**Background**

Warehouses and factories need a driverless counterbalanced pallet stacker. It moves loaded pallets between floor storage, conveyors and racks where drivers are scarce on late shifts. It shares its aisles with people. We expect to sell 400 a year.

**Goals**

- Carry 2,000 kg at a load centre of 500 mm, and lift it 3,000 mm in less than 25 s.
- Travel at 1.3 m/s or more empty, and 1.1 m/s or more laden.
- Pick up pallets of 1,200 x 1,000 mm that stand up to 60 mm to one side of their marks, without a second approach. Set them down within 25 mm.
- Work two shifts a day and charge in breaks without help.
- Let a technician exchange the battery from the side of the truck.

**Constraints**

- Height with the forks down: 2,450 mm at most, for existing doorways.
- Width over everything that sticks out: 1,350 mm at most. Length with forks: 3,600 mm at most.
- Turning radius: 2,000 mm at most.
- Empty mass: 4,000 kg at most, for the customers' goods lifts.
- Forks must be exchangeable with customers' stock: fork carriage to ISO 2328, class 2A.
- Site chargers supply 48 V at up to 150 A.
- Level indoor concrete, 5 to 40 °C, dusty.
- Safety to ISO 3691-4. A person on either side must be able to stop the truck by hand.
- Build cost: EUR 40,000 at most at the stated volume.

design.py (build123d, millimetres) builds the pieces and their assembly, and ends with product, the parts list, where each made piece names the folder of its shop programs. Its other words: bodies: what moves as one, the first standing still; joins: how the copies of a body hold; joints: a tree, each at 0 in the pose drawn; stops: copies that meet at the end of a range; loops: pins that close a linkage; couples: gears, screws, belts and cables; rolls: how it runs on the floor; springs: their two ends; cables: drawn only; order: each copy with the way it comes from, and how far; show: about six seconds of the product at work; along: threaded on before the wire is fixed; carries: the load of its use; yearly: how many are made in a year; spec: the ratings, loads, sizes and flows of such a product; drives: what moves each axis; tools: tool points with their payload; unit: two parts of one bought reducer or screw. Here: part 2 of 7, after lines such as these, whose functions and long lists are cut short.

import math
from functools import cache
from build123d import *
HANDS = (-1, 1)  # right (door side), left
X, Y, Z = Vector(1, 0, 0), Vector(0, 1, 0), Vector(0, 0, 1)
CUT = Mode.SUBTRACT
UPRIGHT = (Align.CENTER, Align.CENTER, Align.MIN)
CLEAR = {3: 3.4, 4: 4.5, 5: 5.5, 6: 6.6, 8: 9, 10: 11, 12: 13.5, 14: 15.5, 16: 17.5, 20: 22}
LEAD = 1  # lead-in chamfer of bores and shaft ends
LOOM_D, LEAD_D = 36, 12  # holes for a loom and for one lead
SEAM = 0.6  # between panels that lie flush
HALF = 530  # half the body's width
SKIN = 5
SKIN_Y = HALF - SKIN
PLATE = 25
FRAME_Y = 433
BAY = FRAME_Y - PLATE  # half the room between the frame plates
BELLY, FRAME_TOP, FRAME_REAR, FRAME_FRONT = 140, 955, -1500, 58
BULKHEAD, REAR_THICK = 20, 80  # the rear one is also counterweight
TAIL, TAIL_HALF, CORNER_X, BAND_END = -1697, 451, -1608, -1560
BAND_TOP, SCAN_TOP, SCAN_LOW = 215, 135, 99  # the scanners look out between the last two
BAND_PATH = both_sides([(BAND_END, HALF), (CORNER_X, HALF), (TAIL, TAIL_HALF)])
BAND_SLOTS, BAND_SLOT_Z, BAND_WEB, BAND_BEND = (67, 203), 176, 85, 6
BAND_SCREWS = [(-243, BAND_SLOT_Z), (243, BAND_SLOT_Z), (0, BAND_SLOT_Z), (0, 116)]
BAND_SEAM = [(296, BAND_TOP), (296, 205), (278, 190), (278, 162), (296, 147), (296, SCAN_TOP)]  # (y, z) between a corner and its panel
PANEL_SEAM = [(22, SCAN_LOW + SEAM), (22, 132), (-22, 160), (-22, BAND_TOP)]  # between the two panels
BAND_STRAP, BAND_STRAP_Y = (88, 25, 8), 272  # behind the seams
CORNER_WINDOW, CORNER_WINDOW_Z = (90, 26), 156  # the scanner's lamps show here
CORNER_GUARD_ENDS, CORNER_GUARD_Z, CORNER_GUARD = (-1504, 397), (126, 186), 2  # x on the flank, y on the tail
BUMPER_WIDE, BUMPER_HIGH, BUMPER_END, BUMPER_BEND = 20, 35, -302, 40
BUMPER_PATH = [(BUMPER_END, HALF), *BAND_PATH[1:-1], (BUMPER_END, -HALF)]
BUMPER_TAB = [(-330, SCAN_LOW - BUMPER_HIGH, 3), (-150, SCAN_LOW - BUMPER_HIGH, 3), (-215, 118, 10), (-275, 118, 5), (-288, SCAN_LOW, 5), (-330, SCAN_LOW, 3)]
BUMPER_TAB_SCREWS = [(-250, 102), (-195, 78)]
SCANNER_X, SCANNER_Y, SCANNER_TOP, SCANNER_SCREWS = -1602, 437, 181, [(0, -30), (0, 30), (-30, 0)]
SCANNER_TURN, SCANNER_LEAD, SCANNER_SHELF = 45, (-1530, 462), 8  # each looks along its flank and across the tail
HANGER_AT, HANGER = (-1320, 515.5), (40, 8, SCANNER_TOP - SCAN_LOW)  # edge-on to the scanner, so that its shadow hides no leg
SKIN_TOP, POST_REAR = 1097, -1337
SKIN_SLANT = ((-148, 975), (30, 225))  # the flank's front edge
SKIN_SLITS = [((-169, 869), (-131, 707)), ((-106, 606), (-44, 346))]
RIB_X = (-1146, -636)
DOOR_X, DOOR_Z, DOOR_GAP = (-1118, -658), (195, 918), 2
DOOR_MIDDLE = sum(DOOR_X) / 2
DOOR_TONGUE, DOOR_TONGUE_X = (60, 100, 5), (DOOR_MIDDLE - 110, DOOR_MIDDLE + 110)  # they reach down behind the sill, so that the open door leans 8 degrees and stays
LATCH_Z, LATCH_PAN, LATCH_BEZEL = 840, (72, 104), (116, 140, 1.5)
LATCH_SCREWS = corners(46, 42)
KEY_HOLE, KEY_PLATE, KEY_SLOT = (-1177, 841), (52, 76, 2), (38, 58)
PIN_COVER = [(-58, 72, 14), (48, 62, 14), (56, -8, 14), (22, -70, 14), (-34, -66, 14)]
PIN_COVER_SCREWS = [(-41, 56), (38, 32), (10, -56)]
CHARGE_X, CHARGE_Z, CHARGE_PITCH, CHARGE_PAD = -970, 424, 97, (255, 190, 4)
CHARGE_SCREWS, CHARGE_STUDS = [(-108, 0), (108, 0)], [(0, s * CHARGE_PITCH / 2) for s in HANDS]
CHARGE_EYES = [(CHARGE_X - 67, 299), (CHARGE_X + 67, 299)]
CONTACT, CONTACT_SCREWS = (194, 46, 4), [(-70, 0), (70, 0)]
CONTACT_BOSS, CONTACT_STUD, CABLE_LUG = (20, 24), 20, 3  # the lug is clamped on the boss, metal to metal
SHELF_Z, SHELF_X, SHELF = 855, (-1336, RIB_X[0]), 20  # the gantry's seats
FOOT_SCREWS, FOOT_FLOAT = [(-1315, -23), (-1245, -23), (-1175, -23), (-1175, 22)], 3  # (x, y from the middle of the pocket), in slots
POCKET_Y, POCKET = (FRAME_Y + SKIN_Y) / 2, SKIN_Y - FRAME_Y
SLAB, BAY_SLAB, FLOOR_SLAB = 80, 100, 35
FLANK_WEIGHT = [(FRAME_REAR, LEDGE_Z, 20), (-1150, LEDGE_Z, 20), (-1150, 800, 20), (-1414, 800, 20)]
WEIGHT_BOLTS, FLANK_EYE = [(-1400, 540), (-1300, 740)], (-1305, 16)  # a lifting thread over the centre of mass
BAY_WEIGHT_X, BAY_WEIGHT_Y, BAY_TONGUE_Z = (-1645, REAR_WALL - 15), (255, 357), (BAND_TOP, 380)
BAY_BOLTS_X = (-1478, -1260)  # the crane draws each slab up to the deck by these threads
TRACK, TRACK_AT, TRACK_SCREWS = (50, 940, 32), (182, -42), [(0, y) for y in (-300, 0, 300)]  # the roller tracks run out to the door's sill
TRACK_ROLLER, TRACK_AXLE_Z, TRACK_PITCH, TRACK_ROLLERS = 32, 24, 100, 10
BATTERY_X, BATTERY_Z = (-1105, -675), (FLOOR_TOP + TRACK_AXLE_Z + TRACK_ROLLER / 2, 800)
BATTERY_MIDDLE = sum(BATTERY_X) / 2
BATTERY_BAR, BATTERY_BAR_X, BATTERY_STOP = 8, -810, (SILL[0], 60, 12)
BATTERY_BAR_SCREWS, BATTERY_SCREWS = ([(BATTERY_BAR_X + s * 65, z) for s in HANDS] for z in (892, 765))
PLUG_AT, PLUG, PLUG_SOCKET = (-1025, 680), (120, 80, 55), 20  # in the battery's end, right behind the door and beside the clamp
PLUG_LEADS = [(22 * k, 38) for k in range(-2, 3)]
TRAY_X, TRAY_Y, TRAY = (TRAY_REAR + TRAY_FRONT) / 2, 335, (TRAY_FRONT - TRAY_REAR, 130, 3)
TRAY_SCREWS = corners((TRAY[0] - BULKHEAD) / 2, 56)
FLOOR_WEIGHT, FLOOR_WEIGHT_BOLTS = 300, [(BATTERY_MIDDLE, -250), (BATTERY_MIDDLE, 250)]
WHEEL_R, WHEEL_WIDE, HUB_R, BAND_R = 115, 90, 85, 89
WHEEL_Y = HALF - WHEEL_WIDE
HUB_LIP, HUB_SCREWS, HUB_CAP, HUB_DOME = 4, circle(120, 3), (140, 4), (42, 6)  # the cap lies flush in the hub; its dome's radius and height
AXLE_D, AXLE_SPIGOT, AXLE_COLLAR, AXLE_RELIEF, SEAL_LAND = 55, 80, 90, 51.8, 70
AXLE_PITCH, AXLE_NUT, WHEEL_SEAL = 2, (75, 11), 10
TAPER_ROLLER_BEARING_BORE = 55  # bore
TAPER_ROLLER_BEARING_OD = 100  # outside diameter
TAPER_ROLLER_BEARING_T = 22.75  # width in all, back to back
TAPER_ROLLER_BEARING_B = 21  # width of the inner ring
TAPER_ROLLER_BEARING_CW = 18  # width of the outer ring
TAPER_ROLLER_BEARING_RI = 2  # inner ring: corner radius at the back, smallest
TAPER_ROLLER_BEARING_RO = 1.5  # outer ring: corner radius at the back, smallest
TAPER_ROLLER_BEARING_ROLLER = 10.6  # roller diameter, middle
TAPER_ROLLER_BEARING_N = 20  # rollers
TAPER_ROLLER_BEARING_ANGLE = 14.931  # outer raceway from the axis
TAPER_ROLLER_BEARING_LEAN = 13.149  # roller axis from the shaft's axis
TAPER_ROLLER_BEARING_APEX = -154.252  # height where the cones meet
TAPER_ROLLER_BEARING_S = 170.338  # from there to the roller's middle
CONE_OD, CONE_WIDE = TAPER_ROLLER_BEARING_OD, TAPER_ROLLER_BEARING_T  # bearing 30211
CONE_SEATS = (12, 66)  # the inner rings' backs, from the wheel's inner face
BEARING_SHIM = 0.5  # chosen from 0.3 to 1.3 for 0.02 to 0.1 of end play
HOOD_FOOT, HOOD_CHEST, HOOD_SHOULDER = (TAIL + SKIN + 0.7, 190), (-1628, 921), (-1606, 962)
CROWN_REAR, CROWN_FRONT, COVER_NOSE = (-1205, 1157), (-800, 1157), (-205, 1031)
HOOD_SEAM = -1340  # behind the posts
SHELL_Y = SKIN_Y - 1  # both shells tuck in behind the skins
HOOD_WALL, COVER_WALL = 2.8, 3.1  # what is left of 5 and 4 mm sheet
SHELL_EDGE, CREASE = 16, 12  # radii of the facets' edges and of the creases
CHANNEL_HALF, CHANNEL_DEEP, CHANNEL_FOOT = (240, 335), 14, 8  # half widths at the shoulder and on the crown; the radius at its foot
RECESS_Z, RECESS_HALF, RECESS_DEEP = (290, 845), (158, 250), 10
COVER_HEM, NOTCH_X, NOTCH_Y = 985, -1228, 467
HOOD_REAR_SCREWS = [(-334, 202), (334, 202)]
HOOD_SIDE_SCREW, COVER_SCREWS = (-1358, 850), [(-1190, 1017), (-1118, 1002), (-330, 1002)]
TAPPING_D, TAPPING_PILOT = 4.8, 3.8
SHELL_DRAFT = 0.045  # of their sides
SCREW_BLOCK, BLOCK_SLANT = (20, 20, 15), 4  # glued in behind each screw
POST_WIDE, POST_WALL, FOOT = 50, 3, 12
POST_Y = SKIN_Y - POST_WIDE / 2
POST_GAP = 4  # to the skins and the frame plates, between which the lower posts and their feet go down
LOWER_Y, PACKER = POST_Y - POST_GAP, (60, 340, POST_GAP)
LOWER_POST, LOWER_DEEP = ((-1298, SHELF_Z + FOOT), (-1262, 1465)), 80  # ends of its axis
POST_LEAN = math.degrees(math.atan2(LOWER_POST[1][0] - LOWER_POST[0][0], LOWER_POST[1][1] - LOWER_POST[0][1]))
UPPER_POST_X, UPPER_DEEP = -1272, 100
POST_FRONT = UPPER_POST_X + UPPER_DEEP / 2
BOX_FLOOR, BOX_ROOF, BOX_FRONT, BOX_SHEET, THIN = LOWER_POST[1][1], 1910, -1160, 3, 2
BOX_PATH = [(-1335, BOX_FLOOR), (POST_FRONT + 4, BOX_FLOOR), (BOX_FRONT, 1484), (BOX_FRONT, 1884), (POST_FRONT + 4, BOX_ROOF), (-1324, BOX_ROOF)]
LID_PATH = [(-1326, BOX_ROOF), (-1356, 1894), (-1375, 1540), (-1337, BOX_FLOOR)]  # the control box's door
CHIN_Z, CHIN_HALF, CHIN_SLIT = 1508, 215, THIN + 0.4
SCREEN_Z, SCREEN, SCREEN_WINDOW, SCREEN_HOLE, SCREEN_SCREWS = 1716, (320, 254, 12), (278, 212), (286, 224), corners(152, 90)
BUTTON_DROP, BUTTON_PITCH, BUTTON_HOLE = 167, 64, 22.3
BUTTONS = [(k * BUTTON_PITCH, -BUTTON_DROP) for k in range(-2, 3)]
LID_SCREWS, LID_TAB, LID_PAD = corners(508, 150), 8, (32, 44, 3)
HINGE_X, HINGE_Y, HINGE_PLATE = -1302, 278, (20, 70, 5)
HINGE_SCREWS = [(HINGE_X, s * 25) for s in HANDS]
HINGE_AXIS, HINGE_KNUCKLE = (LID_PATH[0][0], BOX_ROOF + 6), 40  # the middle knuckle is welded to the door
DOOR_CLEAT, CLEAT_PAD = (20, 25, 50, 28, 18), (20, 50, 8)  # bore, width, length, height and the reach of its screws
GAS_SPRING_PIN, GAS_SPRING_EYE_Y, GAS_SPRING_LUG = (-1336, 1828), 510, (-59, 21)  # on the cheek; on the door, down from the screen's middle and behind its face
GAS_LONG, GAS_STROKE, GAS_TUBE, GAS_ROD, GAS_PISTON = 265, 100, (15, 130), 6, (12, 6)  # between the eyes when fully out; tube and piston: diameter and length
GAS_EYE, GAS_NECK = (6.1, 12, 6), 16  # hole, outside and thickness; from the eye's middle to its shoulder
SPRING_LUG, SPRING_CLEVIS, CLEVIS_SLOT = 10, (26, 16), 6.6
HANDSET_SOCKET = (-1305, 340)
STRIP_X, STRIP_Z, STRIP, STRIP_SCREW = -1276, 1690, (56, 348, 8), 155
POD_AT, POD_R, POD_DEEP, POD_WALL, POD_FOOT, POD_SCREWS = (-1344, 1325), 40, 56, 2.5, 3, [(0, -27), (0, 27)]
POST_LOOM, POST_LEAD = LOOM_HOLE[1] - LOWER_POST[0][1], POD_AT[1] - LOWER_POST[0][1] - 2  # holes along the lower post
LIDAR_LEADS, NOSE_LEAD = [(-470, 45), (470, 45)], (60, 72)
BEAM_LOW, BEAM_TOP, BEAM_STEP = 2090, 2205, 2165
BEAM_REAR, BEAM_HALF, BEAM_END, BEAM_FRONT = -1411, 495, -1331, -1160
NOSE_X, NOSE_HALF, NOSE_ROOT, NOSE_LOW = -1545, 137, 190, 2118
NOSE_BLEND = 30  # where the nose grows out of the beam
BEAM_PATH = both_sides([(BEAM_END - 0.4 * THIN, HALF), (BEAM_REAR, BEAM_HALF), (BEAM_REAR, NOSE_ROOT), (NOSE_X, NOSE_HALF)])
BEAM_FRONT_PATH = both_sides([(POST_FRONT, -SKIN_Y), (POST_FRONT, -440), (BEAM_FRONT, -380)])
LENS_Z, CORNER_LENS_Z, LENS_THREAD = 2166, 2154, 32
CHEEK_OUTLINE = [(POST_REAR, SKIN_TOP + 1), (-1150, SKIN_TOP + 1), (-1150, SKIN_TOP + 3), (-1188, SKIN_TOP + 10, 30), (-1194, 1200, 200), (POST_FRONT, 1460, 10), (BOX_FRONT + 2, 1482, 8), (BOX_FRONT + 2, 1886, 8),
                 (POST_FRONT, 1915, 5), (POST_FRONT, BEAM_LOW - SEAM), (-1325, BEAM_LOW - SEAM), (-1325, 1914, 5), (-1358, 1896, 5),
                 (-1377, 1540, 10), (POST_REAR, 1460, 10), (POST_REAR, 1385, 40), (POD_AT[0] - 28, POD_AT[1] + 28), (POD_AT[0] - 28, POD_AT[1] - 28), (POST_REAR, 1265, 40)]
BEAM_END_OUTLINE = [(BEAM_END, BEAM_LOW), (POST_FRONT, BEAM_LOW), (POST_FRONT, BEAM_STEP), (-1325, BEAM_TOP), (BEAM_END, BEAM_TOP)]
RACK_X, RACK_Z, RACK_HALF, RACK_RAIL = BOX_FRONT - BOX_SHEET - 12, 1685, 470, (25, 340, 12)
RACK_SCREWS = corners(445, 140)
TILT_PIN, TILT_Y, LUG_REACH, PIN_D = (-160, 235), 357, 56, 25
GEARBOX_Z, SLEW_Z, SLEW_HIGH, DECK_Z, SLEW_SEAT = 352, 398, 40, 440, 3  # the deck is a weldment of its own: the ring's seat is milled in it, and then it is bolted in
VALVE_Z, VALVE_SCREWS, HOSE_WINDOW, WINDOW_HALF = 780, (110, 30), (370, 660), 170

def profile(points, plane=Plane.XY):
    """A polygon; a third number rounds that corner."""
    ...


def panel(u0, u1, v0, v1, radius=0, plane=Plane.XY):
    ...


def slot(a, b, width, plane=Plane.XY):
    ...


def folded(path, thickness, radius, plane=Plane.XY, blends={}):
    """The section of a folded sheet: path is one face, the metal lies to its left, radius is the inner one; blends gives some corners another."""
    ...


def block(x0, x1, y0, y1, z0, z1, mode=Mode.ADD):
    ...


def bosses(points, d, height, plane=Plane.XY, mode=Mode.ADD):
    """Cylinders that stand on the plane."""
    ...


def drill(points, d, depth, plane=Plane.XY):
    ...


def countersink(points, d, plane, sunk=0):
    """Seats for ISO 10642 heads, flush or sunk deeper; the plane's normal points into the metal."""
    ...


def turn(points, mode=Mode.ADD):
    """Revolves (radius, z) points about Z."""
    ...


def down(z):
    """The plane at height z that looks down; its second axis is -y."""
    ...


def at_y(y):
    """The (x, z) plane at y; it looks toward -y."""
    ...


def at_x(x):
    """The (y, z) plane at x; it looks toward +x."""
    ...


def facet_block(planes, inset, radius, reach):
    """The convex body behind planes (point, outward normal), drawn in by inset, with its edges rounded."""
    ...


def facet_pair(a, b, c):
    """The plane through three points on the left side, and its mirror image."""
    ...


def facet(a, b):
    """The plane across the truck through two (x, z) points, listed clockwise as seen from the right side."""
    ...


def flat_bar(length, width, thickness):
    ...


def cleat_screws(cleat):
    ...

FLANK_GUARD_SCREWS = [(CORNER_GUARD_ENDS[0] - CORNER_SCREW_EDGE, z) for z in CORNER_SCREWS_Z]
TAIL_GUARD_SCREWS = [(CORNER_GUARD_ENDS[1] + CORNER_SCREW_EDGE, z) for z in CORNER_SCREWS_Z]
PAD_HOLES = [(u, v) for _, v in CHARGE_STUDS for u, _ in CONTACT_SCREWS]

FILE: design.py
def make_skin(hand):
    """A flank: the right one has the battery door, the left one the charging contacts."""
    (top_x, top_z), low = SKIN_SLANT
    with BuildPart() as skin:
        extrude(profile([(BAND_END, SCAN_TOP), (BUMPER_END + 10, SCAN_TOP, 15), (BUMPER_END + 10, SCAN_LOW, 5), (BUMPER_END, SCAN_LOW), (BUMPER_END, SCAN_LOW - BUMPER_HIGH),
                         (0, SCAN_LOW - BUMPER_HIGH), low, (top_x, top_z, 8), (-208, 992, 20), (-730, SKIN_TOP, 200), (POST_REAR, SKIN_TOP), (POST_REAR, 1058, 40), (-1471, 268, 50), (BAND_END, BAND_TOP)]), SKIN)
        drill([(0, WHEEL_R)], 2 * WHEEL_R + 18, SKIN)
        for a, b in SKIN_SLITS:
            extrude(slot(a, b, 8), SKIN, mode=CUT)
        drill([TILT_PIN], 60, SKIN)
        drill([(TILT_PIN[0] + u, TILT_PIN[1] + v) for u, v in PIN_COVER_SCREWS], 5, SKIN)
        drill(COVER_SCREWS + [HOOD_SIDE_SCREW], CLEAR[5], SKIN)
        drill(BUMPER_TAB_SCREWS, 6, SKIN)
        drill(FLANK_GUARD_SCREWS, 4, SKIN)
        if hand < 0:
            extrude(panel(*DOOR_X, *DOOR_Z, 30), SKIN, mode=CUT)
            drill([KEY_HOLE], 22, SKIN)
        else:
            drill([(CHARGE_X + u, CHARGE_Z + v) for u, v in CHARGE_SCREWS], 5, SKIN)
            drill([(CHARGE_X + u, CHARGE_Z + v) for u, v in CHARGE_STUDS], 2 * CONTACT_BOSS[0], SKIN)
            drill([(CHARGE_X + u, CHARGE_Z + v) for u, v in PAD_HOLES], 26, SKIN)  # well clear of the live nuts
            extrude(panel(*[at + s * side / 2 for at, side in zip(KEY_HOLE, KEY_SLOT) for s in HANDS], 4), SKIN, mode=CUT)
            drill(CHARGE_EYES, 30, SKIN)
    return skin.part


def make_flank_rib():
    with BuildPart() as rib:
        extrude(panel(-POCKET / 2, POCKET / 2, BELLY, FRAME_TOP), SKIN)
    return rib.part


def make_front_rib():
    with BuildPart() as rib:
        extrude(panel(-POCKET / 2, POCKET / 2, 40, math.dist(*SKIN_SLANT) - 40), SKIN)
    return rib.part


def make_key_plate():
    wide, high, thick = KEY_PLATE
    with BuildPart() as plate:
        extrude(panel(-wide / 2, wide / 2, -high / 2, high / 2, 4), thick)
        drill([(0, 0)], 22, thick)
    return plate.part


def corner_window():
    a, b = Vector(TAIL, TAIL_HALF), Vector(CORNER_X, HALF)
    long, high = CORNER_WINDOW
    extrude(slot(((high - long) / 2, 0), ((long - high) / 2, 0), high, Plane((a + b) / 2 + Z * CORNER_WINDOW_Z, b - a, Z.cross(b - a))), SKIN + 1, both=True, mode=CUT)


def make_band(hand):
    """A corner of the band over the scanners' slit."""
    with BuildPart() as band:
        extrude(folded([*BAND_PATH[:3], (TAIL, BAND_STRAP_Y)], SKIN, BAND_BEND, Plane.XY.offset(SCAN_TOP)), BAND_TOP - SCAN_TOP)
        extrude(profile([(0, BAND_TOP), *BAND_SEAM, (0, SCAN_TOP)], at_x(TAIL)), SKIN, mode=CUT)
        drill(HOOD_REAR_SCREWS[1:], CLEAR[5], SKIN, at_x(TAIL))
        drill(TAIL_GUARD_SCREWS, 4, SKIN, at_x(TAIL))
        corner_window()
        if hand < 0:
            mirror(about=Plane.XZ, mode=Mode.REPLACE)
    return band.part


def make_band_panel(hand):
    """Half of the band's middle, which comes off for work on the drive wheel."""
    edge = [(BAND_WEB, SCAN_TOP, 6), (BAND_WEB, PANEL_SEAM[0][1])]
    with BuildPart() as half:
        extrude(profile([(hand * (y - SEAM), z) for y, z in BAND_SEAM] + [(hand * y, *rest) for y, *rest in edge] + [(y + hand * SEAM / 2, z) for y, z in PANEL_SEAM]), SKIN)
        extrude(slot((hand * BAND_SLOTS[0], BAND_SLOT_Z), (hand * BAND_SLOTS[1], BAND_SLOT_Z), 35), SKIN, mode=CUT)
        drill(BAND_SCREWS, CLEAR[8], SKIN)
    return half.part


def make_band_strap():
    with BuildPart() as strap:
        Box(*BAND_STRAP, align=UPRIGHT)
        drill([(BAND_SCREWS[1][0] - BAND_STRAP_Y, 0)], 8, BAND_STRAP[2])
    return strap.part


def make_band_post():
    _, wide, thick = BAND_STRAP
    with BuildPart() as post:
        extrude(panel(-wide / 2, wide / 2, SCAN_LOW, BAND_SLOT_Z + wide / 2), thick)
        drill(BAND_SCREWS[2:], 8, thick)
    return post.part


def make_corner_guard(hand):
    (x, y), (low, top), out = CORNER_GUARD_ENDS, CORNER_GUARD_Z, CORNER_GUARD
    with BuildPart() as guard:
        extrude(folded([(TAIL, y), *BAND_PATH[2:0:-1], (x, HALF)], out, BAND_BEND + SKIN, Plane.XY.offset(low)), top - low)
        for plane, end, way, skirt in ((at_x(TAIL - out), y, 1, 32), (at_y(HALF + out), x, -1, 60)):  # the ends are rounded above and cut back below
            extrude(profile([(end, low), (end + way * (skirt + 9), low), (end + way * skirt, SCAN_TOP), (end, SCAN_TOP)], plane), out, mode=CUT)
            extrude(panel(end - 12, end + 12, top - 12, top, 0, plane) - panel(end, end + way * 40, top - 40, top, 12, plane), out, mode=CUT)
        drill(TAIL_GUARD_SCREWS, CLEAR[4], out, at_x(TAIL - out))
        drill(FLANK_GUARD_SCREWS, CLEAR[4], out, at_y(HALF + out))
        corner_window()
        if hand < 0:
            mirror(about=Plane.XZ, mode=Mode.REPLACE)
    return guard.part


def make_bumper():
    with BuildPart() as rail:
        extrude(folded(BUMPER_PATH, BUMPER_WIDE, BUMPER_BEND), BUMPER_HIGH)
    return rail.part


def make_bumper_hanger():
    return flat_bar(*HANGER)


def make_bumper_tab():
    with BuildPart() as tab:
        extrude(profile(BUMPER_TAB), 2)
        drill(BUMPER_TAB_SCREWS, CLEAR[6], 2)
    return tab.part


def make_gantry_seat():
    with BuildPart() as seat:
        extrude(panel(*SHELF_X, -POCKET / 2, POCKET / 2), SHELF)
        drill(FOOT_SCREWS, 12, SHELF)
    return seat.part


def make_scanner_shelf():
    """It carries a scanner, and goes on as the floor of the flank slab's pocket."""
    rear, inner = SCANNER_X - 45, BAY + 1
    with BuildPart() as shelf:
        extrude(profile([(RIB_X[0], FRAME_Y), (RIB_X[0], SKIN_Y), (BAND_END, SKIN_Y, 20), (rear, 470, 20), (rear, inner, 10), (FRAME_REAR, inner), (FRAME_REAR, FRAME_Y)]), SCANNER_SHELF)
        with Locations(Pos(SCANNER_X, SCANNER_Y) * Rot(0, 0, -SCANNER_TURN)):
            with Locations(*SCANNER_SCREWS):
                Cylinder(CLEAR[5] / 2, SCANNER_SHELF, align=UPRIGHT, mode=CUT)
        drill([SCANNER_LEAD], 24, SCANNER_SHELF)
    return shelf.part


def make_battery_door():
    with BuildPart() as door:
        extrude(panel(DOOR_X[0] + DOOR_GAP, DOOR_X[1] - DOOR_GAP, DOOR_Z[0] + 0.3, DOOR_Z[1] - DOOR_GAP, 30), SKIN)
        extrude(panel(DOOR_MIDDLE - LATCH_PAN[0] / 2, DOOR_MIDDLE + LATCH_PAN[0] / 2, LATCH_Z - LATCH_PAN[1] / 2, LATCH_Z + LATCH_PAN[1] / 2, 5), SKIN, mode=CUT)
        drill([(DOOR_MIDDLE + u, LATCH_Z + v) for u, v in LATCH_SCREWS], CLEAR[4], SKIN)
    return door.part


def make_door_tongue():
    return flat_bar(*DOOR_TONGUE)


def make_door_latch():
    """Flush paddle latch with a lock; z points out of the door, from its inner face."""
    wide, high = LATCH_PAN
    with BuildPart() as latch:
        extrude(panel(-54, 54, -60, 60, 6), -8)
        extrude(panel(-wide / 2 + 0.5, wide / 2 - 0.5, -high / 2 + 0.5, high / 2 - 0.5, 5, Plane.XY.offset(-24)), 24 + SKIN)
        extrude(panel(-wide / 2 + 4, wide / 2 - 4, -high / 2 + 4, high / 2 - 4, 3, Plane.XY.offset(-18)), 30, mode=CUT)
        block(-wide / 2 + 6, wide / 2 - 6, -20, high / 2 - 6, -18, SKIN - 1)  # paddle
        bosses([(0, 14)], 20, SKIN + 1)
        block(-1, 1, 9, 19, SKIN - 3, SKIN + 1, CUT)
        block(-12, 12, 55, DOOR_Z[1] - LATCH_Z + 12, -10, -0.2)  # bolt
        drill(LATCH_SCREWS, 4, 8, Plane.XY.offset(-8))
    return latch.part


def make_latch_bezel():
    (wide, high, thick), (u, v) = LATCH_BEZEL, LATCH_PAN
    with BuildPart() as bezel:
        extrude(panel(-wide / 2, wide / 2, -high / 2, high / 2, 16), thick)
        extrude(panel(4 - u / 2, u / 2 - 4, 4 - v / 2, v / 2 - 4, 3), thick, mode=CUT)
        drill(LATCH_SCREWS, CLEAR[4], thick)
    return bezel.part


def make_pin_cover():
    with BuildPart() as cover:
        extrude(profile(PIN_COVER), 2)
        drill(PIN_COVER_SCREWS, CLEAR[5], 2)
    return cover.part


def make_flank_weight():
    with BuildPart() as slab:
        extrude(profile(FLANK_WEIGHT), SLAB)
        drill(WEIGHT_BOLTS, 20, SLAB)
        drill([(FLANK_EYE[0], SLAB / 2)], FLANK_EYE[1], 40, at_y(FLANK_WEIGHT[-1][1]))
    return slab.part


def make_bay_weight():
    """It hangs under the deck; its tongue passes over the scanner and under the fan."""
    (rear, front), (low, high) = BAY_WEIGHT_X, BAY_TONGUE_Z
    with BuildPart() as slab:
        extrude(profile([(front, BELLY, 20), (front, DECK_Z, 10), (FRAME_REAR - 5, DECK_Z, 5), (FRAME_REAR - 5, high, 20), (rear, high, 20), (rear, low, 20), (FRAME_REAR, low, 20), (FRAME_REAR, BELLY, 20)]), BAY_SLAB)
        drill([(x, BAY_SLAB / 2) for x in BAY_BOLTS_X], 20, 45, at_y(DECK_Z))
    return slab.part


def make_floor_weight():
    with BuildPart() as slab:
        extrude(panel(BATTERY_MIDDLE - FLOOR_WEIGHT / 2, BATTERY_MIDDLE + FLOOR_WEIGHT / 2, 10 - BAY, BAY - 10, 20), FLOOR_SLAB)
        drill([(BATTERY_MIDDLE, 0)], 16, FLOOR_SLAB)  # lifting thread
        drill(FLOOR_WEIGHT_BOLTS, CLEAR[12], FLOOR_SLAB)
        countersink(FLOOR_WEIGHT_BOLTS, 12, down(FLOOR_SLAB))
    return slab.part


TRACK_AXLES = [(TRACK_PITCH * (k - (TRACK_ROLLERS - 1) / 2), TRACK_AXLE_Z) for k in range(TRACK_ROLLERS)]


def make_roller_track():
    """A channel with its rollers' axles."""
    wide, long, high = TRACK
    with BuildPart() as track:
        Box(wide, long, high, align=UPRIGHT)
        block(3 - wide / 2, wide / 2 - 3, -long / 2, long / 2, 3, high, CUT)
        bosses(TRACK_AXLES, 8, wide, at_x(-wide / 2))
        drill(TRACK_SCREWS, CLEAR[8], 3)
    return track.part


def make_track_roller():
    half, r = TRACK[0] / 2 - 4, TRACK_ROLLER / 2
    with BuildPart() as roller:
        turn([(4.03, -half), (r - LEAD, -half), (r, LEAD - half), (r, half - LEAD), (r - LEAD, half), (4.03, half)])
    return roller.part


def make_battery():
    end = at_y(-FRAME_Y)
    with BuildPart() as battery:
        block(*BATTERY_X, -FRAME_Y, FRAME_Y, *BATTERY_Z)
        chamfer(battery.edges().filter_by(Axis.Z), 15)  # they lead it into the bay
        chamfer(battery.faces().sort_by(Axis.Z)[0].edges().sort_by(Axis.Y)[-1], 6)  # and up on the rollers
        with Locations(end), Locations((*PLUG_AT, -PLUG_SOCKET)):
            Box(*PLUG, align=UPRIGHT, mode=CUT)
        bosses([(BATTERY_MIDDLE + s * 100, 500) for s in HANDS], 20, 60, end)
        bosses([(-FRAME_Y - 55, 500)], 24, 230, at_x(BATTERY_MIDDLE - 115))  # handle
        drill(BATTERY_SCREWS, 10, 25, at_y(25 - FRAME_Y))
    return battery.part


def make_battery_plug():
    """It is pulled along z; its leads leave toward +y: plus, minus, two for charging, and the pilot lead."""
    with BuildPart() as plug:
        Box(*PLUG, align=UPRIGHT)
        extrude(panel(-45, 45, PLUG[2], PLUG[2] + 35, 0, at_y(6)), 12)
        extrude(panel(-35, 35, PLUG[2], PLUG[2] + 25, 0, at_y(6)), 12, mode=CUT)  # handle
        bosses(PLUG_LEADS, 18, 12, at_y(PLUG[1] / 2 + 12))
    return plug.part


def make_cable_tray():
    """It bridges the battery bay; the looms are tied to its slots."""
    long, wide, thick = TRAY
    with BuildPart() as tray:
        extrude(panel(-long / 2, long / 2, -wide / 2, wide / 2, 8), thick)
        for x, y in ((x, y) for x in (-200, 0, 200) for y in (-45, -15, 15, 45)):
            extrude(slot((x - 6, y), (x + 6, y), 6), thick, mode=CUT)
        drill(TRAY_SCREWS, CLEAR[6], thick)
    return tray.part


def make_window_liner():
    """Rubber edging for the hoses that move with the mast; z = 0 is the bulkhead's front face."""
    with BuildPart() as liner:
        for grow, start, long, mode in ((8, 0, 3, Mode.ADD), (-0.05, -BULKHEAD, BULKHEAD, Mode.ADD), (-3, -BULKHEAD, BULKHEAD + 3, CUT)):
            extrude(panel(-WINDOW_HALF - grow, WINDOW_HALF + grow, HOSE_WINDOW[0] - grow, HOSE_WINDOW[1] + grow, 30 + grow, Plane.XY.offset(start)), long, mode=mode)
    return liner.part


def make_battery_clamp():
    with BuildPart() as bar:
        extrude(panel(BATTERY_BAR_X - 90, BATTERY_BAR_X + 90, 745, 910, 10), BATTERY_BAR)
        drill(BATTERY_BAR_SCREWS + BATTERY_SCREWS, CLEAR[10], BATTERY_BAR)
    return bar.part


def make_charge_pad():
    wide, high, thick = CHARGE_PAD
    with BuildPart() as pad:
        extrude(panel(-wide / 2, wide / 2, -high / 2, high / 2, 15), thick)
        drill(CHARGE_SCREWS, CLEAR[5], thick)
        drill(CHARGE_STUDS, CONTACT_BOSS[0] + 0.4, thick)
        drill(PAD_HOLES, CLEAR[6], thick)
    return pad.part


def make_charge_contact():
    """Two screws keep it from turning; its boss goes through pad and skin."""
    (long, high, thick), (d, reach) = CONTACT, CONTACT_BOSS
    with BuildPart() as contact:
        extrude(panel(-long / 2, long / 2, -high / 2, high / 2, 4), thick)
        bosses([(0, 0)], d, reach, down(0))
        bosses([(0, 0)], 10, CONTACT_STUD, down(-reach))
        drill([(0, 0)], 9, 1.5, down(thick))
        drill(CONTACT_SCREWS, CLEAR[6], thick)
        countersink(CONTACT_SCREWS, 6, down(thick))
    return contact.part


def make_cable_lug():
    """Its barrel points along x."""
    with BuildPart() as lug:
        extrude(slot((0, 0), (12, 0), 20), CABLE_LUG)
        bosses([(0, 6)], 12, 28, at_x(16))
        drill([(0, 0)], 10.5, CABLE_LUG)
    return lug.part


def make_stub_axle():
    """z runs outward from the wheel's inner face. The spigot's end is bevelled for its weld."""
    root, r, first, last = FRAME_Y - WHEEL_Y, AXLE_D / 2 - 0.01, *CONE_SEATS
    back, end, spigot = root - PLATE + 1, last + AXLE_NUT[1] + 2, AXLE_SPIGOT / 2
    with BuildPart() as axle:
        turn([(0, back), (spigot - 12, back), (spigot, back + 12), (spigot, root), (AXLE_COLLAR / 2, root), (AXLE_COLLAR / 2, -1), (SEAL_LAND / 2, -1, 1.5),
              (SEAL_LAND / 2, first - 2), (SEAL_LAND / 2 - LEAD, first), (r, first, 1.5), (r, last - 7), (AXLE_RELIEF / 2, last - 7), (AXLE_RELIEF / 2, last - 2), (AXLE_D / 2, last - 2),
              (AXLE_D / 2, end - 1.5), (AXLE_D / 2 - 1.5, end), (0, end)])
    return axle.part


def make_wheel_hub():
    r, near, far, seat = CONE_OD / 2 - 0.03, CONE_SEATS[0] + CONE_WIDE, CONE_SEATS[1] - CONE_WIDE, WHEEL_WIDE - HUB_CAP[1]
    with BuildPart() as hub:
        turn([(r + LEAD, -HUB_LIP), (BAND_R - LEAD, -HUB_LIP), (BAND_R, LEAD - HUB_LIP), (BAND_R, 0), (HUB_R, 0), (HUB_R, WHEEL_WIDE - LEAD), (HUB_R - LEAD, WHEEL_WIDE),
              (HUB_CAP[0] / 2 + LEAD, WHEEL_WIDE), (HUB_CAP[0] / 2, WHEEL_WIDE - LEAD), (HUB_CAP[0] / 2, seat), (r + LEAD, seat), (r, seat - LEAD), (r, far), (r - 5, far), (r - 5, near), (r, near), (r, LEAD - HUB_LIP)])
        drill(HUB_SCREWS, 5, 20, down(seat))
    return hub.part


def make_load_tyre():
    with BuildPart() as tyre:
        turn([(BAND_R, 0), (WHEEL_R, 2, 6), (WHEEL_R, WHEEL_WIDE - 2, 6), (BAND_R, WHEEL_WIDE)])
    return tyre.part


def make_tyre_band():
    with BuildPart() as band:
        turn([(HUB_R - 0.045, 0), (BAND_R, 0), (BAND_R, WHEEL_WIDE), (HUB_R - 0.045, WHEEL_WIDE)])
    return band.part


def make_hub_cap():
    """z = 0 is the seat of its flange."""
    r, rim, thick, (dome, high) = CONE_OD / 2 - 0.1, HUB_CAP[0] / 2 - 0.3, HUB_CAP[1], HUB_DOME
    with BuildPart() as cap:
        turn([(0, -6), (r - LEAD, -6), (r, -6 + LEAD), (r, 0), (rim, 0), (rim, thick - 0.5), (rim - 0.5, thick), (dome + 2, thick), (dome - 2, thick + high, 8), (0, thick + high)])
        drill(HUB_SCREWS, CLEAR[5], thick)
        countersink(HUB_SCREWS, 5, down(thick))
    return cap.part


def make_taper_roller_bearing_outer_ring():
    slope = math.tan(math.radians(TAPER_ROLLER_BEARING_ANGLE))
    with BuildPart() as ring:
        Cylinder(TAPER_ROLLER_BEARING_OD / 2, TAPER_ROLLER_BEARING_CW, align=(Align.CENTER, Align.CENTER, Align.MIN))
        fillet(ring.edges().filter_by(GeomType.CIRCLE).sort_by(Axis.Z)[0], TAPER_ROLLER_BEARING_RO)
        Cone(0.04 - TAPER_ROLLER_BEARING_APEX * slope, 0.04 + (TAPER_ROLLER_BEARING_CW - TAPER_ROLLER_BEARING_APEX) * slope, TAPER_ROLLER_BEARING_CW, align=(Align.CENTER, Align.CENTER, Align.MIN), mode=Mode.SUBTRACT)
    return ring.part


def make_taper_roller_bearing_inner_ring():
    half = math.radians(TAPER_ROLLER_BEARING_ANGLE - TAPER_ROLLER_BEARING_LEAN)  # the roller's own taper
    slope = math.tan(math.radians(TAPER_ROLLER_BEARING_LEAN) - half)
    long = 0.68 * TAPER_ROLLER_BEARING_B
    low, high = TAPER_ROLLER_BEARING_T - 0.87 * TAPER_ROLLER_BEARING_B, TAPER_ROLLER_BEARING_T - 0.19 * TAPER_ROLLER_BEARING_B  # the raceway lies between two ribs
    r_low, r_high = (low - TAPER_ROLLER_BEARING_APEX) * slope + 0.05, (high - TAPER_ROLLER_BEARING_APEX) * slope + 0.05
    cage = (TAPER_ROLLER_BEARING_BORE + TAPER_ROLLER_BEARING_OD) / 4 + 0.2 * TAPER_ROLLER_BEARING_ROLLER
    flare = 0.41 * TAPER_ROLLER_BEARING_B * math.tan(math.radians(TAPER_ROLLER_BEARING_LEAN))
    with BuildPart() as ring:
        with Locations((0, 0, (low + high) / 2)):
            Cone(cage - flare, cage + flare, 0.82 * TAPER_ROLLER_BEARING_B)
            Cone(cage - flare - 0.12 * TAPER_ROLLER_BEARING_ROLLER, cage + flare - 0.12 * TAPER_ROLLER_BEARING_ROLLER, 0.82 * TAPER_ROLLER_BEARING_B, mode=Mode.SUBTRACT)
        with Locations(*[Rot(0, 0, 360 * k / TAPER_ROLLER_BEARING_N) * Pos(0, 0, TAPER_ROLLER_BEARING_APEX) * Rot(0, TAPER_ROLLER_BEARING_LEAN, 0) * Pos(0, 0, TAPER_ROLLER_BEARING_S) for k in range(TAPER_ROLLER_BEARING_N)]):
            Cone((TAPER_ROLLER_BEARING_S - long / 2) * math.tan(half), (TAPER_ROLLER_BEARING_S + long / 2) * math.tan(half), long)
        with BuildSketch(Plane.XZ):
            Polygon((TAPER_ROLLER_BEARING_BORE / 2, TAPER_ROLLER_BEARING_T - TAPER_ROLLER_BEARING_B), (r_low + 0.12 * TAPER_ROLLER_BEARING_ROLLER, TAPER_ROLLER_BEARING_T - TAPER_ROLLER_BEARING_B), (r_low + 0.12 * TAPER_ROLLER_BEARING_ROLLER, low), (r_low, low), (r_high, high),
                    (r_high + 0.35 * TAPER_ROLLER_BEARING_ROLLER, high), (r_high + 0.35 * TAPER_ROLLER_BEARING_ROLLER, TAPER_ROLLER_BEARING_T), (TAPER_ROLLER_BEARING_BORE / 2, TAPER_ROLLER_BEARING_T), align=None)
        revolve(axis=Axis.Z)
        fillet(ring.edges().filter_by(GeomType.CIRCLE).group_by(Axis.Z)[-1].sort_by(SortBy.RADIUS)[0], TAPER_ROLLER_BEARING_RI)
    return ring.part


SPACER_LONG = CONE_SEATS[1] - CONE_SEATS[0] - 2 * TAPER_ROLLER_BEARING_B - BEARING_SHIM


def make_bearing_spacer():
    """The axle nut clamps both inner rings against it and the shim, which sets their play."""
    r = AXLE_D / 2
    with BuildPart() as spacer:
        turn([(r + 0.6, 0), (r + 5, 0), (r + 5, SPACER_LONG), (r + 0.1, SPACER_LONG), (r + 0.1, 0.5)])
    return spacer.part


def make_wheel_seal():
    r, out, high = SEAL_LAND / 2, CONE_OD / 2, WHEEL_SEAL
    with BuildPart() as seal:
        turn([(r, 0), (out, 0), (out, high), (out - 2, high), (out - 2, 2), (r + 3, 2), (r + 3, high - 2), (r, high - 2)])
    return seal.part


def make_axle_nut():
    r, high = AXLE_NUT[0] / 2, AXLE_NUT[1]
    with BuildPart() as nut:
        turn([(AXLE_D / 2, 0), (r - 4, 0), (r, 2), (r, high), (AXLE_D / 2, high)])
        with PolarLocations(r, 4):
            Box(6, 7, high, align=UPRIGHT, mode=CUT)
    return nut.part


# ---------------------------------------------------------------- hood and top cover


def channel(a, b, halves, deep):
    """The shallow trough that runs over the crown, along the facet from a to b."""
    point, normal = facet(a, b)
    start, length, floor = Plane(point, Y, Y.cross(Vector(normal))), math.dist(a, b), -deep - CREASE

    def section(run):
        wide = halves[0] + (halves[1] - halves[0]) * run / length + 0.41 * CREASE
        return profile([(-wide, floor), (wide, floor), (wide + 40, floor + 40), (-wide - 40, floor + 40)], start.offset(run))

    with BuildPart() as trough:
        loft([section(-250), section(length + 250)], ruled=True)
        bottom = trough.faces().sort_by(Axis(point, normal))[0]
        fillet(bottom.edges().sort_by(Axis.Y)[::3], CREASE + CHANNEL_FOOT)
    add(trough.part, mode=CUT)


@cache
def hood_core():
    """The hood's shape, drawn in by the radius of its creases."""
    chest, shoulder, waist = (HOOD_CHEST[0], 402, HOOD_CHEST[1]), (HOOD_SHOULDER[0], 392, HOOD_SHOULDER[1]), (-1494, 517, 926)
    planes = [facet(HOOD_FOOT, HOOD_CHEST), facet(HOOD_CHEST, HOOD_SHOULDER), facet(HOOD_SHOULDER, CROWN_REAR),
              *facet_pair((HOOD_FOOT[0], 447, HOOD_FOOT[1]), chest, waist),  # corners
              *facet_pair((HOOD_SEAM, SHELL_Y, 0), (HOOD_SEAM, SHELL_Y, 1000), (HOOD_SEAM - 200, SHELL_Y - 200 * SHELL_DRAFT, 0)),  # sides, with their draft
              *facet_pair(chest, shoulder, waist),
              *facet_pair(shoulder, (-1478, 520, 968), (HOOD_SEAM, SHELL_Y, 1057))]
    point, normal = planes[0]
    grow = RECESS_DEEP + 5 + 0.41 * CREASE
    low, high = RECESS_Z[0] - HOOD_FOOT[1] - grow, RECESS_Z[1] - HOOD_FOOT[1] + grow
    mouth = [(s * (half + grow), v, 30 + grow) for s, half, v in ((-1, RECESS_HALF[0], low), (1, RECESS_HALF[0], low), (1, RECESS_HALF[1], high), (-1, RECESS_HALF[1], high))]
    with BuildPart() as recess:
        extrude(-profile(mouth, Plane(point, -Y, normal).offset(5 - CREASE)).face(), RECESS_DEEP + 5, taper=45)
        fillet(recess.faces().sort_by(Axis(point, normal))[0].edges(), CREASE + CHANNEL_FOOT)
    with BuildPart() as body:
        add(facet_block(planes, CREASE, SHELL_EDGE, (-1800, HOOD_SEAM + 20, -600, 600, HOOD_FOOT[1] - 20, 1300)))
        channel(HOOD_SHOULDER, CROWN_REAR, CHANNEL_HALF, CHANNEL_DEEP)
        channel(HOOD_CHEST, HOOD_SHOULDER, CHANNEL_HALF[:1] * 2, 10)
        add(recess.part, mode=CUT)
    return body.part

@cache
def cover_core():
    nose, hem = COVER_NOSE[0], COVER_HEM
    planes = [facet(HOOD_SHOULDER, CROWN_REAR), facet(CROWN_REAR, CROWN_FRONT), facet(CROWN_FRONT, COVER_NOSE), facet((nose - 5, hem + 60), (nose, hem)),
              *facet_pair((0, SHELL_Y, hem), (-100, SHELL_Y, hem), (0, SHELL_Y - 100 * SHELL_DRAFT, hem + 100)),  # sides, with their draft
              *facet_pair((CROWN_REAR[0], 485, CROWN_REAR[1]), (CROWN_FRONT[0], 485, CROWN_FRONT[1]), (CROWN_FRONT[0], 520, 1112)),
              *facet_pair((CROWN_FRONT[0], 485, CROWN_FRONT[1]), (nose, 485, COVER_NOSE[1]), (nose, SHELL_Y, 1000))]

    def notch(s, z):
        x, y = (edge + way * (CREASE + (z - hem) * 0.05) for edge, way in ((NOTCH_X, 1), (NOTCH_Y, -1)))
        return profile([(x, s * y, 12 + CREASE), (x, s * 700), (-1500, s * 700), (-1500, s * y)], Plane.XY.offset(z))

    with BuildPart() as body:
        add(facet_block(planes, CREASE, SHELL_EDGE, (HOOD_SEAM - 20, 0, -600, 600, hem - 20, 1300)))
        channel(HOOD_SHOULDER, CROWN_REAR, CHANNEL_HALF, CHANNEL_DEEP)
        for a, b in ((CROWN_REAR, CROWN_FRONT), (CROWN_FRONT, COVER_NOSE)):
            channel(a, b, CHANNEL_HALF[1:] * 2, CHANNEL_DEEP)
        for s in HANDS:
            loft([notch(s, hem - 50), notch(s, 1200)], ruled=True, mode=CUT)  # round the gantry posts
    return body.part


def shell_face(core, inset=0):
    """The body inside a shell's outer face, or inside its inner one."""
    return offset(core, CREASE - inset, kind=Kind.ARC, mode=Mode.PRIVATE)


def make_hood():
    with BuildPart() as hood:
        add(shell_face(hood_core()))
        add(shell_face(hood_core(), HOOD_WALL), mode=CUT)
        block(-1800, HOOD_SEAM, -600, 600, HOOD_FOOT[1], 1300, Mode.INTERSECT)
        drill(HOOD_REAR_SCREWS, TAPPING_PILOT, 20, at_x(TAIL))
        drill([HOOD_SIDE_SCREW], TAPPING_PILOT, 2 * HALF, at_y(HALF))
    return hood.part


def make_screw_block():
    """Its pilot hole follows the screw, askew to the shell's wall."""
    with BuildPart() as boss:
        Box(*SCREW_BLOCK, align=UPRIGHT)
        drill([(0, 0)], TAPPING_PILOT, 2 * SCREW_BLOCK[2], Plane(Rot(0, BLOCK_SLANT, 0)).offset(-5))
    return boss.part


def make_top_cover():
    with BuildPart() as cover:
        add(shell_face(cover_core()))
        add(shell_face(cover_core(), COVER_WALL), mode=CUT)
        block(HOOD_SEAM + 2, 0, -600, 600, COVER_HEM, 1300, Mode.INTERSECT)
        drill(COVER_SCREWS, TAPPING_PILOT, 2 * HALF, at_y(HALF))
    return cover.part


# ---------------------------------------------------------------- gantry, control box and sensor beam


def make_gantry_foot(thickness):
    """The foot, or the shim under it."""
    with BuildPart() as foot:
        extrude(panel(SHELF_X[0] - 3, SHELF_X[1] - 8, POST_GAP - POCKET / 2, POCKET / 2 - POST_GAP), thickness)
        for x, y in FOOT_SCREWS:
            extrude(slot((x, y - FOOT_FLOAT), (x, y + FOOT_FLOAT), CLEAR[12]), thickness, mode=CUT)
    return foot.part


def box_section(deep):
    with BuildSketch() as section:
        RectangleRounded(deep, POST_WIDE, 2 * POST_WALL)
        RectangleRounded(deep - 2 * POST_WALL, POST_WIDE - 2 * POST_WALL, POST_WALL, mode=CUT)
    return section.sketch


def make_lower_post():
    """It leans forward, so both ends are mitred."""
    length, lean = math.dist(*LOWER_POST), math.radians(POST_LEAN)
    with BuildPart() as post:
        extrude(box_section(LOWER_DEEP), length + 20, both=True)
        for z, keep in ((0, Keep.TOP), (length, Keep.BOTTOM)):
            split(bisect_by=Plane((0, 0, z), z_dir=(-math.sin(lean), 0, math.cos(lean))), keep=keep)
        drill([(0, POST_LOOM)], LOOM_D, POST_WIDE, at_y(POST_WIDE / 2))
        drill([(0, POST_LEAD)], LEAD_D, POST_WALL, at_x(-LOWER_DEEP / 2))
    return post.part


def make_upper_post():
    with BuildPart() as post:
        extrude(box_section(UPPER_DEEP), BEAM_LOW - BOX_ROOF)
    return post.part


def make_cheek():
    with BuildPart() as cheek:
        extrude(profile(CHEEK_OUTLINE), SKIN)
        bosses([POD_AT], 2 * POD_R + 2, SKIN)
        drill([POD_AT], BUTTON_HOLE, SKIN)
        drill([(POD_AT[0] + u, POD_AT[1] + v) for u, v in POD_SCREWS], 4, SKIN)
        drill([(STRIP_X, STRIP_Z + s * STRIP_SCREW) for s in HANDS], 4, SKIN)
        drill([(STRIP_X, STRIP_Z)], LEAD_D, SKIN)
        drill([GAS_SPRING_PIN], CLEAR[6], SKIN)
    return cheek.part


def make_beam_end():
    with BuildPart() as plate:
        extrude(profile(BEAM_END_OUTLINE), SKIN)
    return plate.part


def make_box_shell():
    with BuildPart() as shell:
        extrude(folded(BOX_PATH, BOX_SHEET, BOX_SHEET, at_y(0)), SKIN_Y, both=True)
        drill([(LOWER_POST[1][0], s * LOWER_Y) for s in HANDS], LOOM_D, BOX_SHEET, Plane.XY.offset(BOX_FLOOR))
        drill([HANDSET_SOCKET], BUTTON_HOLE, BOX_SHEET, Plane.XY.offset(BOX_FLOOR))
        drill([(UPPER_POST_X, s * POST_Y) for s in HANDS], LOOM_D, BOX_SHEET, down(BOX_ROOF))
        drill([(x, s * HINGE_Y + y) for s in HANDS for x, y in HINGE_SCREWS], CLEAR[4], BOX_SHEET, down(BOX_ROOF))
    return shell.part


def lid_x(z):
    (x0, z0), (x1, z1) = LID_PATH[1:3]
    return x0 + (x1 - x0) * (z - z0) / (z1 - z0)


LID_FACE = Plane((lid_x(SCREEN_Z), 0, SCREEN_Z), -Y, facet(LID_PATH[2], LID_PATH[1])[1])


def make_box_door():
    half, knee = SKIN_Y - 1, (lid_x(1560), 1560)
    with BuildPart() as door:
        extrude(folded([*LID_PATH[:2], knee], THIN, THIN, at_y(half)), 2 * half)
        for y in (half, -CHIN_HALF - CHIN_SLIT):
            extrude(folded([knee, *LID_PATH[2:]], THIN, THIN, at_y(y)), half - CHIN_HALF - CHIN_SLIT)
        extrude(folded([knee, (lid_x(CHIN_Z), CHIN_Z), LID_PATH[3]], THIN, THIN, at_y(CHIN_HALF)), 2 * CHIN_HALF)  # the chin under the buttons
        inside = LID_FACE.offset(-THIN)
        extrude(panel(-SCREEN_HOLE[0] / 2, SCREEN_HOLE[0] / 2, -SCREEN_HOLE[1] / 2, SCREEN_HOLE[1] / 2, 3, inside), THIN, mode=CUT)
        drill(BUTTONS, BUTTON_HOLE, THIN, inside)
        drill(SCREEN_SCREWS, CLEAR[4], THIN, inside)
        drill(LID_SCREWS, CLEAR[5], THIN, inside)
    return door.part


def make_chin_gusset():
    """It closes the side of the door's chin."""
    (x, z), top = LID_PATH[3], 1555
    with BuildPart() as gusset:
        extrude(profile([(lid_x(top), top), (lid_x(CHIN_Z), CHIN_Z, 2 * THIN), (x, z), (x + 1, z + 12), (lid_x(top) + 5, top)]), THIN)
    return gusset.part


def make_screw_tab():
    """Welded behind a lid, for its screw."""
    reach = SKIN_Y - LID_SCREWS[-1][0]
    with BuildPart() as tab:
        extrude(profile([(-12, -14, 5), (reach, -14), (reach, 14), (-12, 14, 5)]), LID_TAB)
        drill([(0, 0)], 5, LID_TAB)
    return tab.part


def make_door_pad():
    wide, high, thick = LID_PAD
    with BuildPart() as pad:
        extrude(panel(-wide / 2, wide / 2, -high / 2, high / 2, 3), thick)
        drill([(0, 0)], CLEAR[5], thick)
    return pad.part


GAS_SPRING_END = LID_FACE.from_local_coords((0, GAS_SPRING_LUG[0], -GAS_SPRING_LUG[1]))
GAS_SPRING_WAY = GAS_SPRING_END - Vector(GAS_SPRING_PIN[0], 0, GAS_SPRING_PIN[1])
GAS_SPRING_OUT = GAS_NECK + 8 + GAS_STROKE  # where the rod begins when it is fully out


def door_swing():
    """The angle at which the gas springs are fully out."""
    hinge = Vector(HINGE_AXIS[0], 0, HINGE_AXIS[1])
    a, b = GAS_SPRING_END - GAS_SPRING_WAY - hinge, GAS_SPRING_END - hinge
    spread = math.degrees(math.acos((a.dot(a) + b.dot(b) - GAS_LONG ** 2) / (2 * a.length * b.length)))
    return round(spread - math.copysign(a.get_angle(b), a.cross(b).Y), 1)


def gas_eye(x, way):
    """A flat eye at x, its neck pointing along way."""
    hole, outside, thick = GAS_EYE
    bosses([(x, 0)], outside, thick, Plane.XY.offset(-thick / 2))
    block(x, x + way * (GAS_NECK - 3), -0.4 * outside, 0.4 * outside, -thick / 2, thick / 2)
    bosses([(0, 0)], 0.9 * outside, 3, at_x(x + way * (GAS_NECK - 1.5) - 1.5))
    drill([(x, 0)], hole, thick, Plane.XY.offset(-thick / 2))


def make_gas_tube():
    (d, long), (piston, high) = GAS_TUBE, GAS_PISTON
    rod, bore, floor, end = GAS_ROD / 2 + 0.1, piston / 2 + 0.05, GAS_SPRING_OUT - GAS_STROKE, GAS_NECK + long
    with BuildPart() as tube:
        revolve(profile([(GAS_NECK, 0), (GAS_NECK, d / 2, 3), (end, d / 2, 1.5), (end, rod), (GAS_SPRING_OUT + high, rod), (GAS_SPRING_OUT + high, bore), (floor, bore), (floor, 0)]), Axis.X)
        with Locations(at_x(end - 9)):
            Torus(d / 2 + 0.6, 1.2, mode=CUT)  # the groove rolled in to hold the rod's guide
        gas_eye(0, 1)
    return tube.part


def make_gas_rod():
    with BuildPart() as rod:
        bosses([(0, 0)], GAS_ROD, GAS_LONG - GAS_NECK - GAS_SPRING_OUT, at_x(GAS_SPRING_OUT))
        bosses([(0, 0)], *GAS_PISTON, at_x(GAS_SPRING_OUT))
        gas_eye(GAS_LONG, -1)
    return rod.part


def make_spring_lug():
    """Welded behind the door; its hole is the origin."""
    with BuildPart() as lug:
        extrude(panel(-9, GAS_SPRING_LUG[1] - THIN, -10, 10), SPRING_LUG)
        drill([(0, 0)], 5, SPRING_LUG)
    return lug.part


def make_spring_clevis():
    """Welded inside a cheek. z = 0 is the face that its screw's shoulder seats on."""
    (long, high), reach = SPRING_CLEVIS, SKIN_Y - GAS_SPRING_EYE_Y
    with BuildPart() as fork:
        block(-8, long - 8, -high / 2, high / 2, -SPRING_LUG, reach)
        block(-8, 9, -high / 2, high / 2, 0, CLEVIS_SLOT, CUT)
        drill([(0, 0)], CLEAR[6], reach)
        drill([(0, 0)], 5, SPRING_LUG, down(0))
    return fork.part


def make_handset_socket():
    with BuildPart() as socket:
        turn([(0, -16), (11, -16), (11, 0), (22, 0), (22, 14, 3), (10, 14), (10, 24), (13, 24), (13, 36, 2), (0, 36)])  # with its cap on
    return socket.part


def make_box_hinge():
    """The screwed leaf, with the outer knuckles and the pin."""
    x, half = HINGE_AXIS[0], HINGE_KNUCKLE / 2 + 0.1
    with BuildPart() as hinge:
        block(x + 2, x + 36, -40, 40, BOX_ROOF, BOX_ROOF + 3)
        bosses([HINGE_AXIS], 11.4, 80, at_y(40))
        block(x - 7, x + 7, -half, half, BOX_ROOF, BOX_ROOF + 13, CUT)
        bosses([HINGE_AXIS], 6, 80, at_y(40))
        drill(HINGE_SCREWS, CLEAR[4], 3, Plane.XY.offset(BOX_ROOF))
    return hinge.part


def make_hinge_knuckle():
    edge, fold = (Vector(*point) for point in LID_PATH[:2])
    way, end = (fold - edge).normalized(), at_y(HINGE_KNUCKLE / 2)
    leaf = [edge, edge + way * 12, edge + way * 12 - Z.cross(way) * 3, Vector(*HINGE_AXIS)]
    with BuildPart() as knuckle:
        extrude(profile([(point.X, point.Y) for point in leaf], end), HINGE_KNUCKLE)
        bosses([HINGE_AXIS], 11.4, HINGE_KNUCKLE, end)
        drill([HINGE_AXIS], 6.1, HINGE_KNUCKLE, end)
    return knuckle.part


def make_cleat_pad():
    # Welded under the roof and behind the door
    with BuildPart() as pad:
        Box(*CLEAT_PAD, align=UPRIGHT)
        drill(cleat_screws(DOOR_CLEAT), 5, CLEAT_PAD[2])
    return pad.part


def make_hinge_plate():
    # Welded under the roof for a hinge's screws
    with BuildPart() as plate:
        Box(*HINGE_PLATE, align=UPRIGHT)
        drill([(0, y) for _, y in HINGE_SCREWS], 4, HINGE_PLATE[2])
    return plate.part


def make_handset_holder():
    with BuildPart() as holder:
        extrude(folded([(-70, -THIN), (-45, -THIN), (-36, -32), (36, -32), (45, -THIN), (70, -THIN)], THIN, THIN, at_x(-15)), 30)
    return holder.part


def make_rack_rail():
    with BuildPart() as rail:
        Box(*RACK_RAIL, align=UPRIGHT)
        drill([(0, s * RACK_SCREWS[-1][1]) for s in HANDS], 6, RACK_RAIL[2])
    return rail.part


def pod_body(inset):
    def section(z):
        r = POD_R - inset - z * math.tan(math.radians(1))
        return profile([(-r, -r, r - 2), (r - 9, -r, r - 32), (r - 9, r, r - 32), (-r, r, r - 2)], Plane.XY.offset(z))

    with BuildPart() as body:
        loft([section(0), section(POD_DEEP - inset)], ruled=True)
        fillet(body.faces().sort_by(Axis.Z)[-1].edges(), 4 - inset)
    return body.part


@cache
def pod_moulding():
    """z = 0 lies on the cheek."""
    with BuildPart() as well:
        turn([(0, 0), (5.6, 0), (6.5, POD_DEEP - POD_WALL, 0.8), (7.5, POD_DEEP - POD_WALL), (7.5, POD_DEEP - 1), (0, POD_DEEP - 1)])
    with BuildPart() as pod:
        add(pod_body(0))
        add(pod_body(POD_WALL), mode=CUT)
        with Locations(*POD_SCREWS):
            add(well.part)
        with Locations(*[(u, v, POD_FOOT) for u, v in POD_SCREWS]):
            Cone(3.8, 4.7, POD_DEEP - POD_FOOT, align=UPRIGHT, mode=CUT)
        drill(POD_SCREWS, CLEAR[4], POD_FOOT)
    return pod.part


def make_stop_pod():
    with BuildPart() as pod:
        add(pod_moulding())
        drill([(0, SKIN_Y - LOWER_Y)], LEAD_D, 10, at_x(POD_R - 14))
    return pod.part


def wall_plane(a, b, z):
    """The upright plane in the middle of a wall of the beam, looking out."""
    way = (Vector(*b) - Vector(*a)).normalized()
    return Plane(((a[0] + b[0]) / 2, (a[1] + b[1]) / 2, z), way, way.cross(Z))


LENS_FACES = [wall_plane(*BEAM_PATH[3:5], LENS_Z), wall_plane(*BEAM_PATH[6:], CORNER_LENS_Z), wall_plane(*BEAM_PATH[:2], CORNER_LENS_Z)]


BLEND_REACH = NOSE_BLEND * math.tan(math.atan2(BEAM_REAR - NOSE_X, NOSE_ROOT - NOSE_HALF) / 2)  # along each wall from the corner


def make_beam_wall():
    with BuildPart() as wall:
        extrude(folded(BEAM_PATH, THIN, THIN, Plane.XY.offset(BEAM_LOW), {2: NOSE_BLEND, 5: NOSE_BLEND}), BEAM_TOP - THIN - BEAM_LOW)
        rise, run = NOSE_LOW - BEAM_LOW, math.dist(*BEAM_PATH[2:4]) / 2 - 5
        block(NOSE_X - 1, NOSE_X + 1 + THIN, -NOSE_HALF + 10, NOSE_HALF - 10, BEAM_LOW, NOSE_LOW, CUT)
        for k, s in ((2, 1), (4, -1)):  # the nose's lower edge climbs
            ramp = profile([(s * (BLEND_REACH - run), 0), (s * run, rise), (s * (run + 20), rise), (s * (run + 20), 0)], wall_plane(*BEAM_PATH[k:k + 2], BEAM_LOW))
            extrude(ramp, 15, both=True, mode=CUT)
        for face in LENS_FACES:
            drill([(0, 0)], LENS_THREAD + 0.5, THIN, face.offset(-THIN))
    return wall.part


def make_beam_front():
    with BuildPart() as wall:
        extrude(folded(BEAM_FRONT_PATH, THIN, THIN), BEAM_STEP - THIN - BEAM_LOW)
        drill(LIDAR_LEADS, LEAD_D, THIN, at_x(POST_FRONT - THIN))
    return wall.part
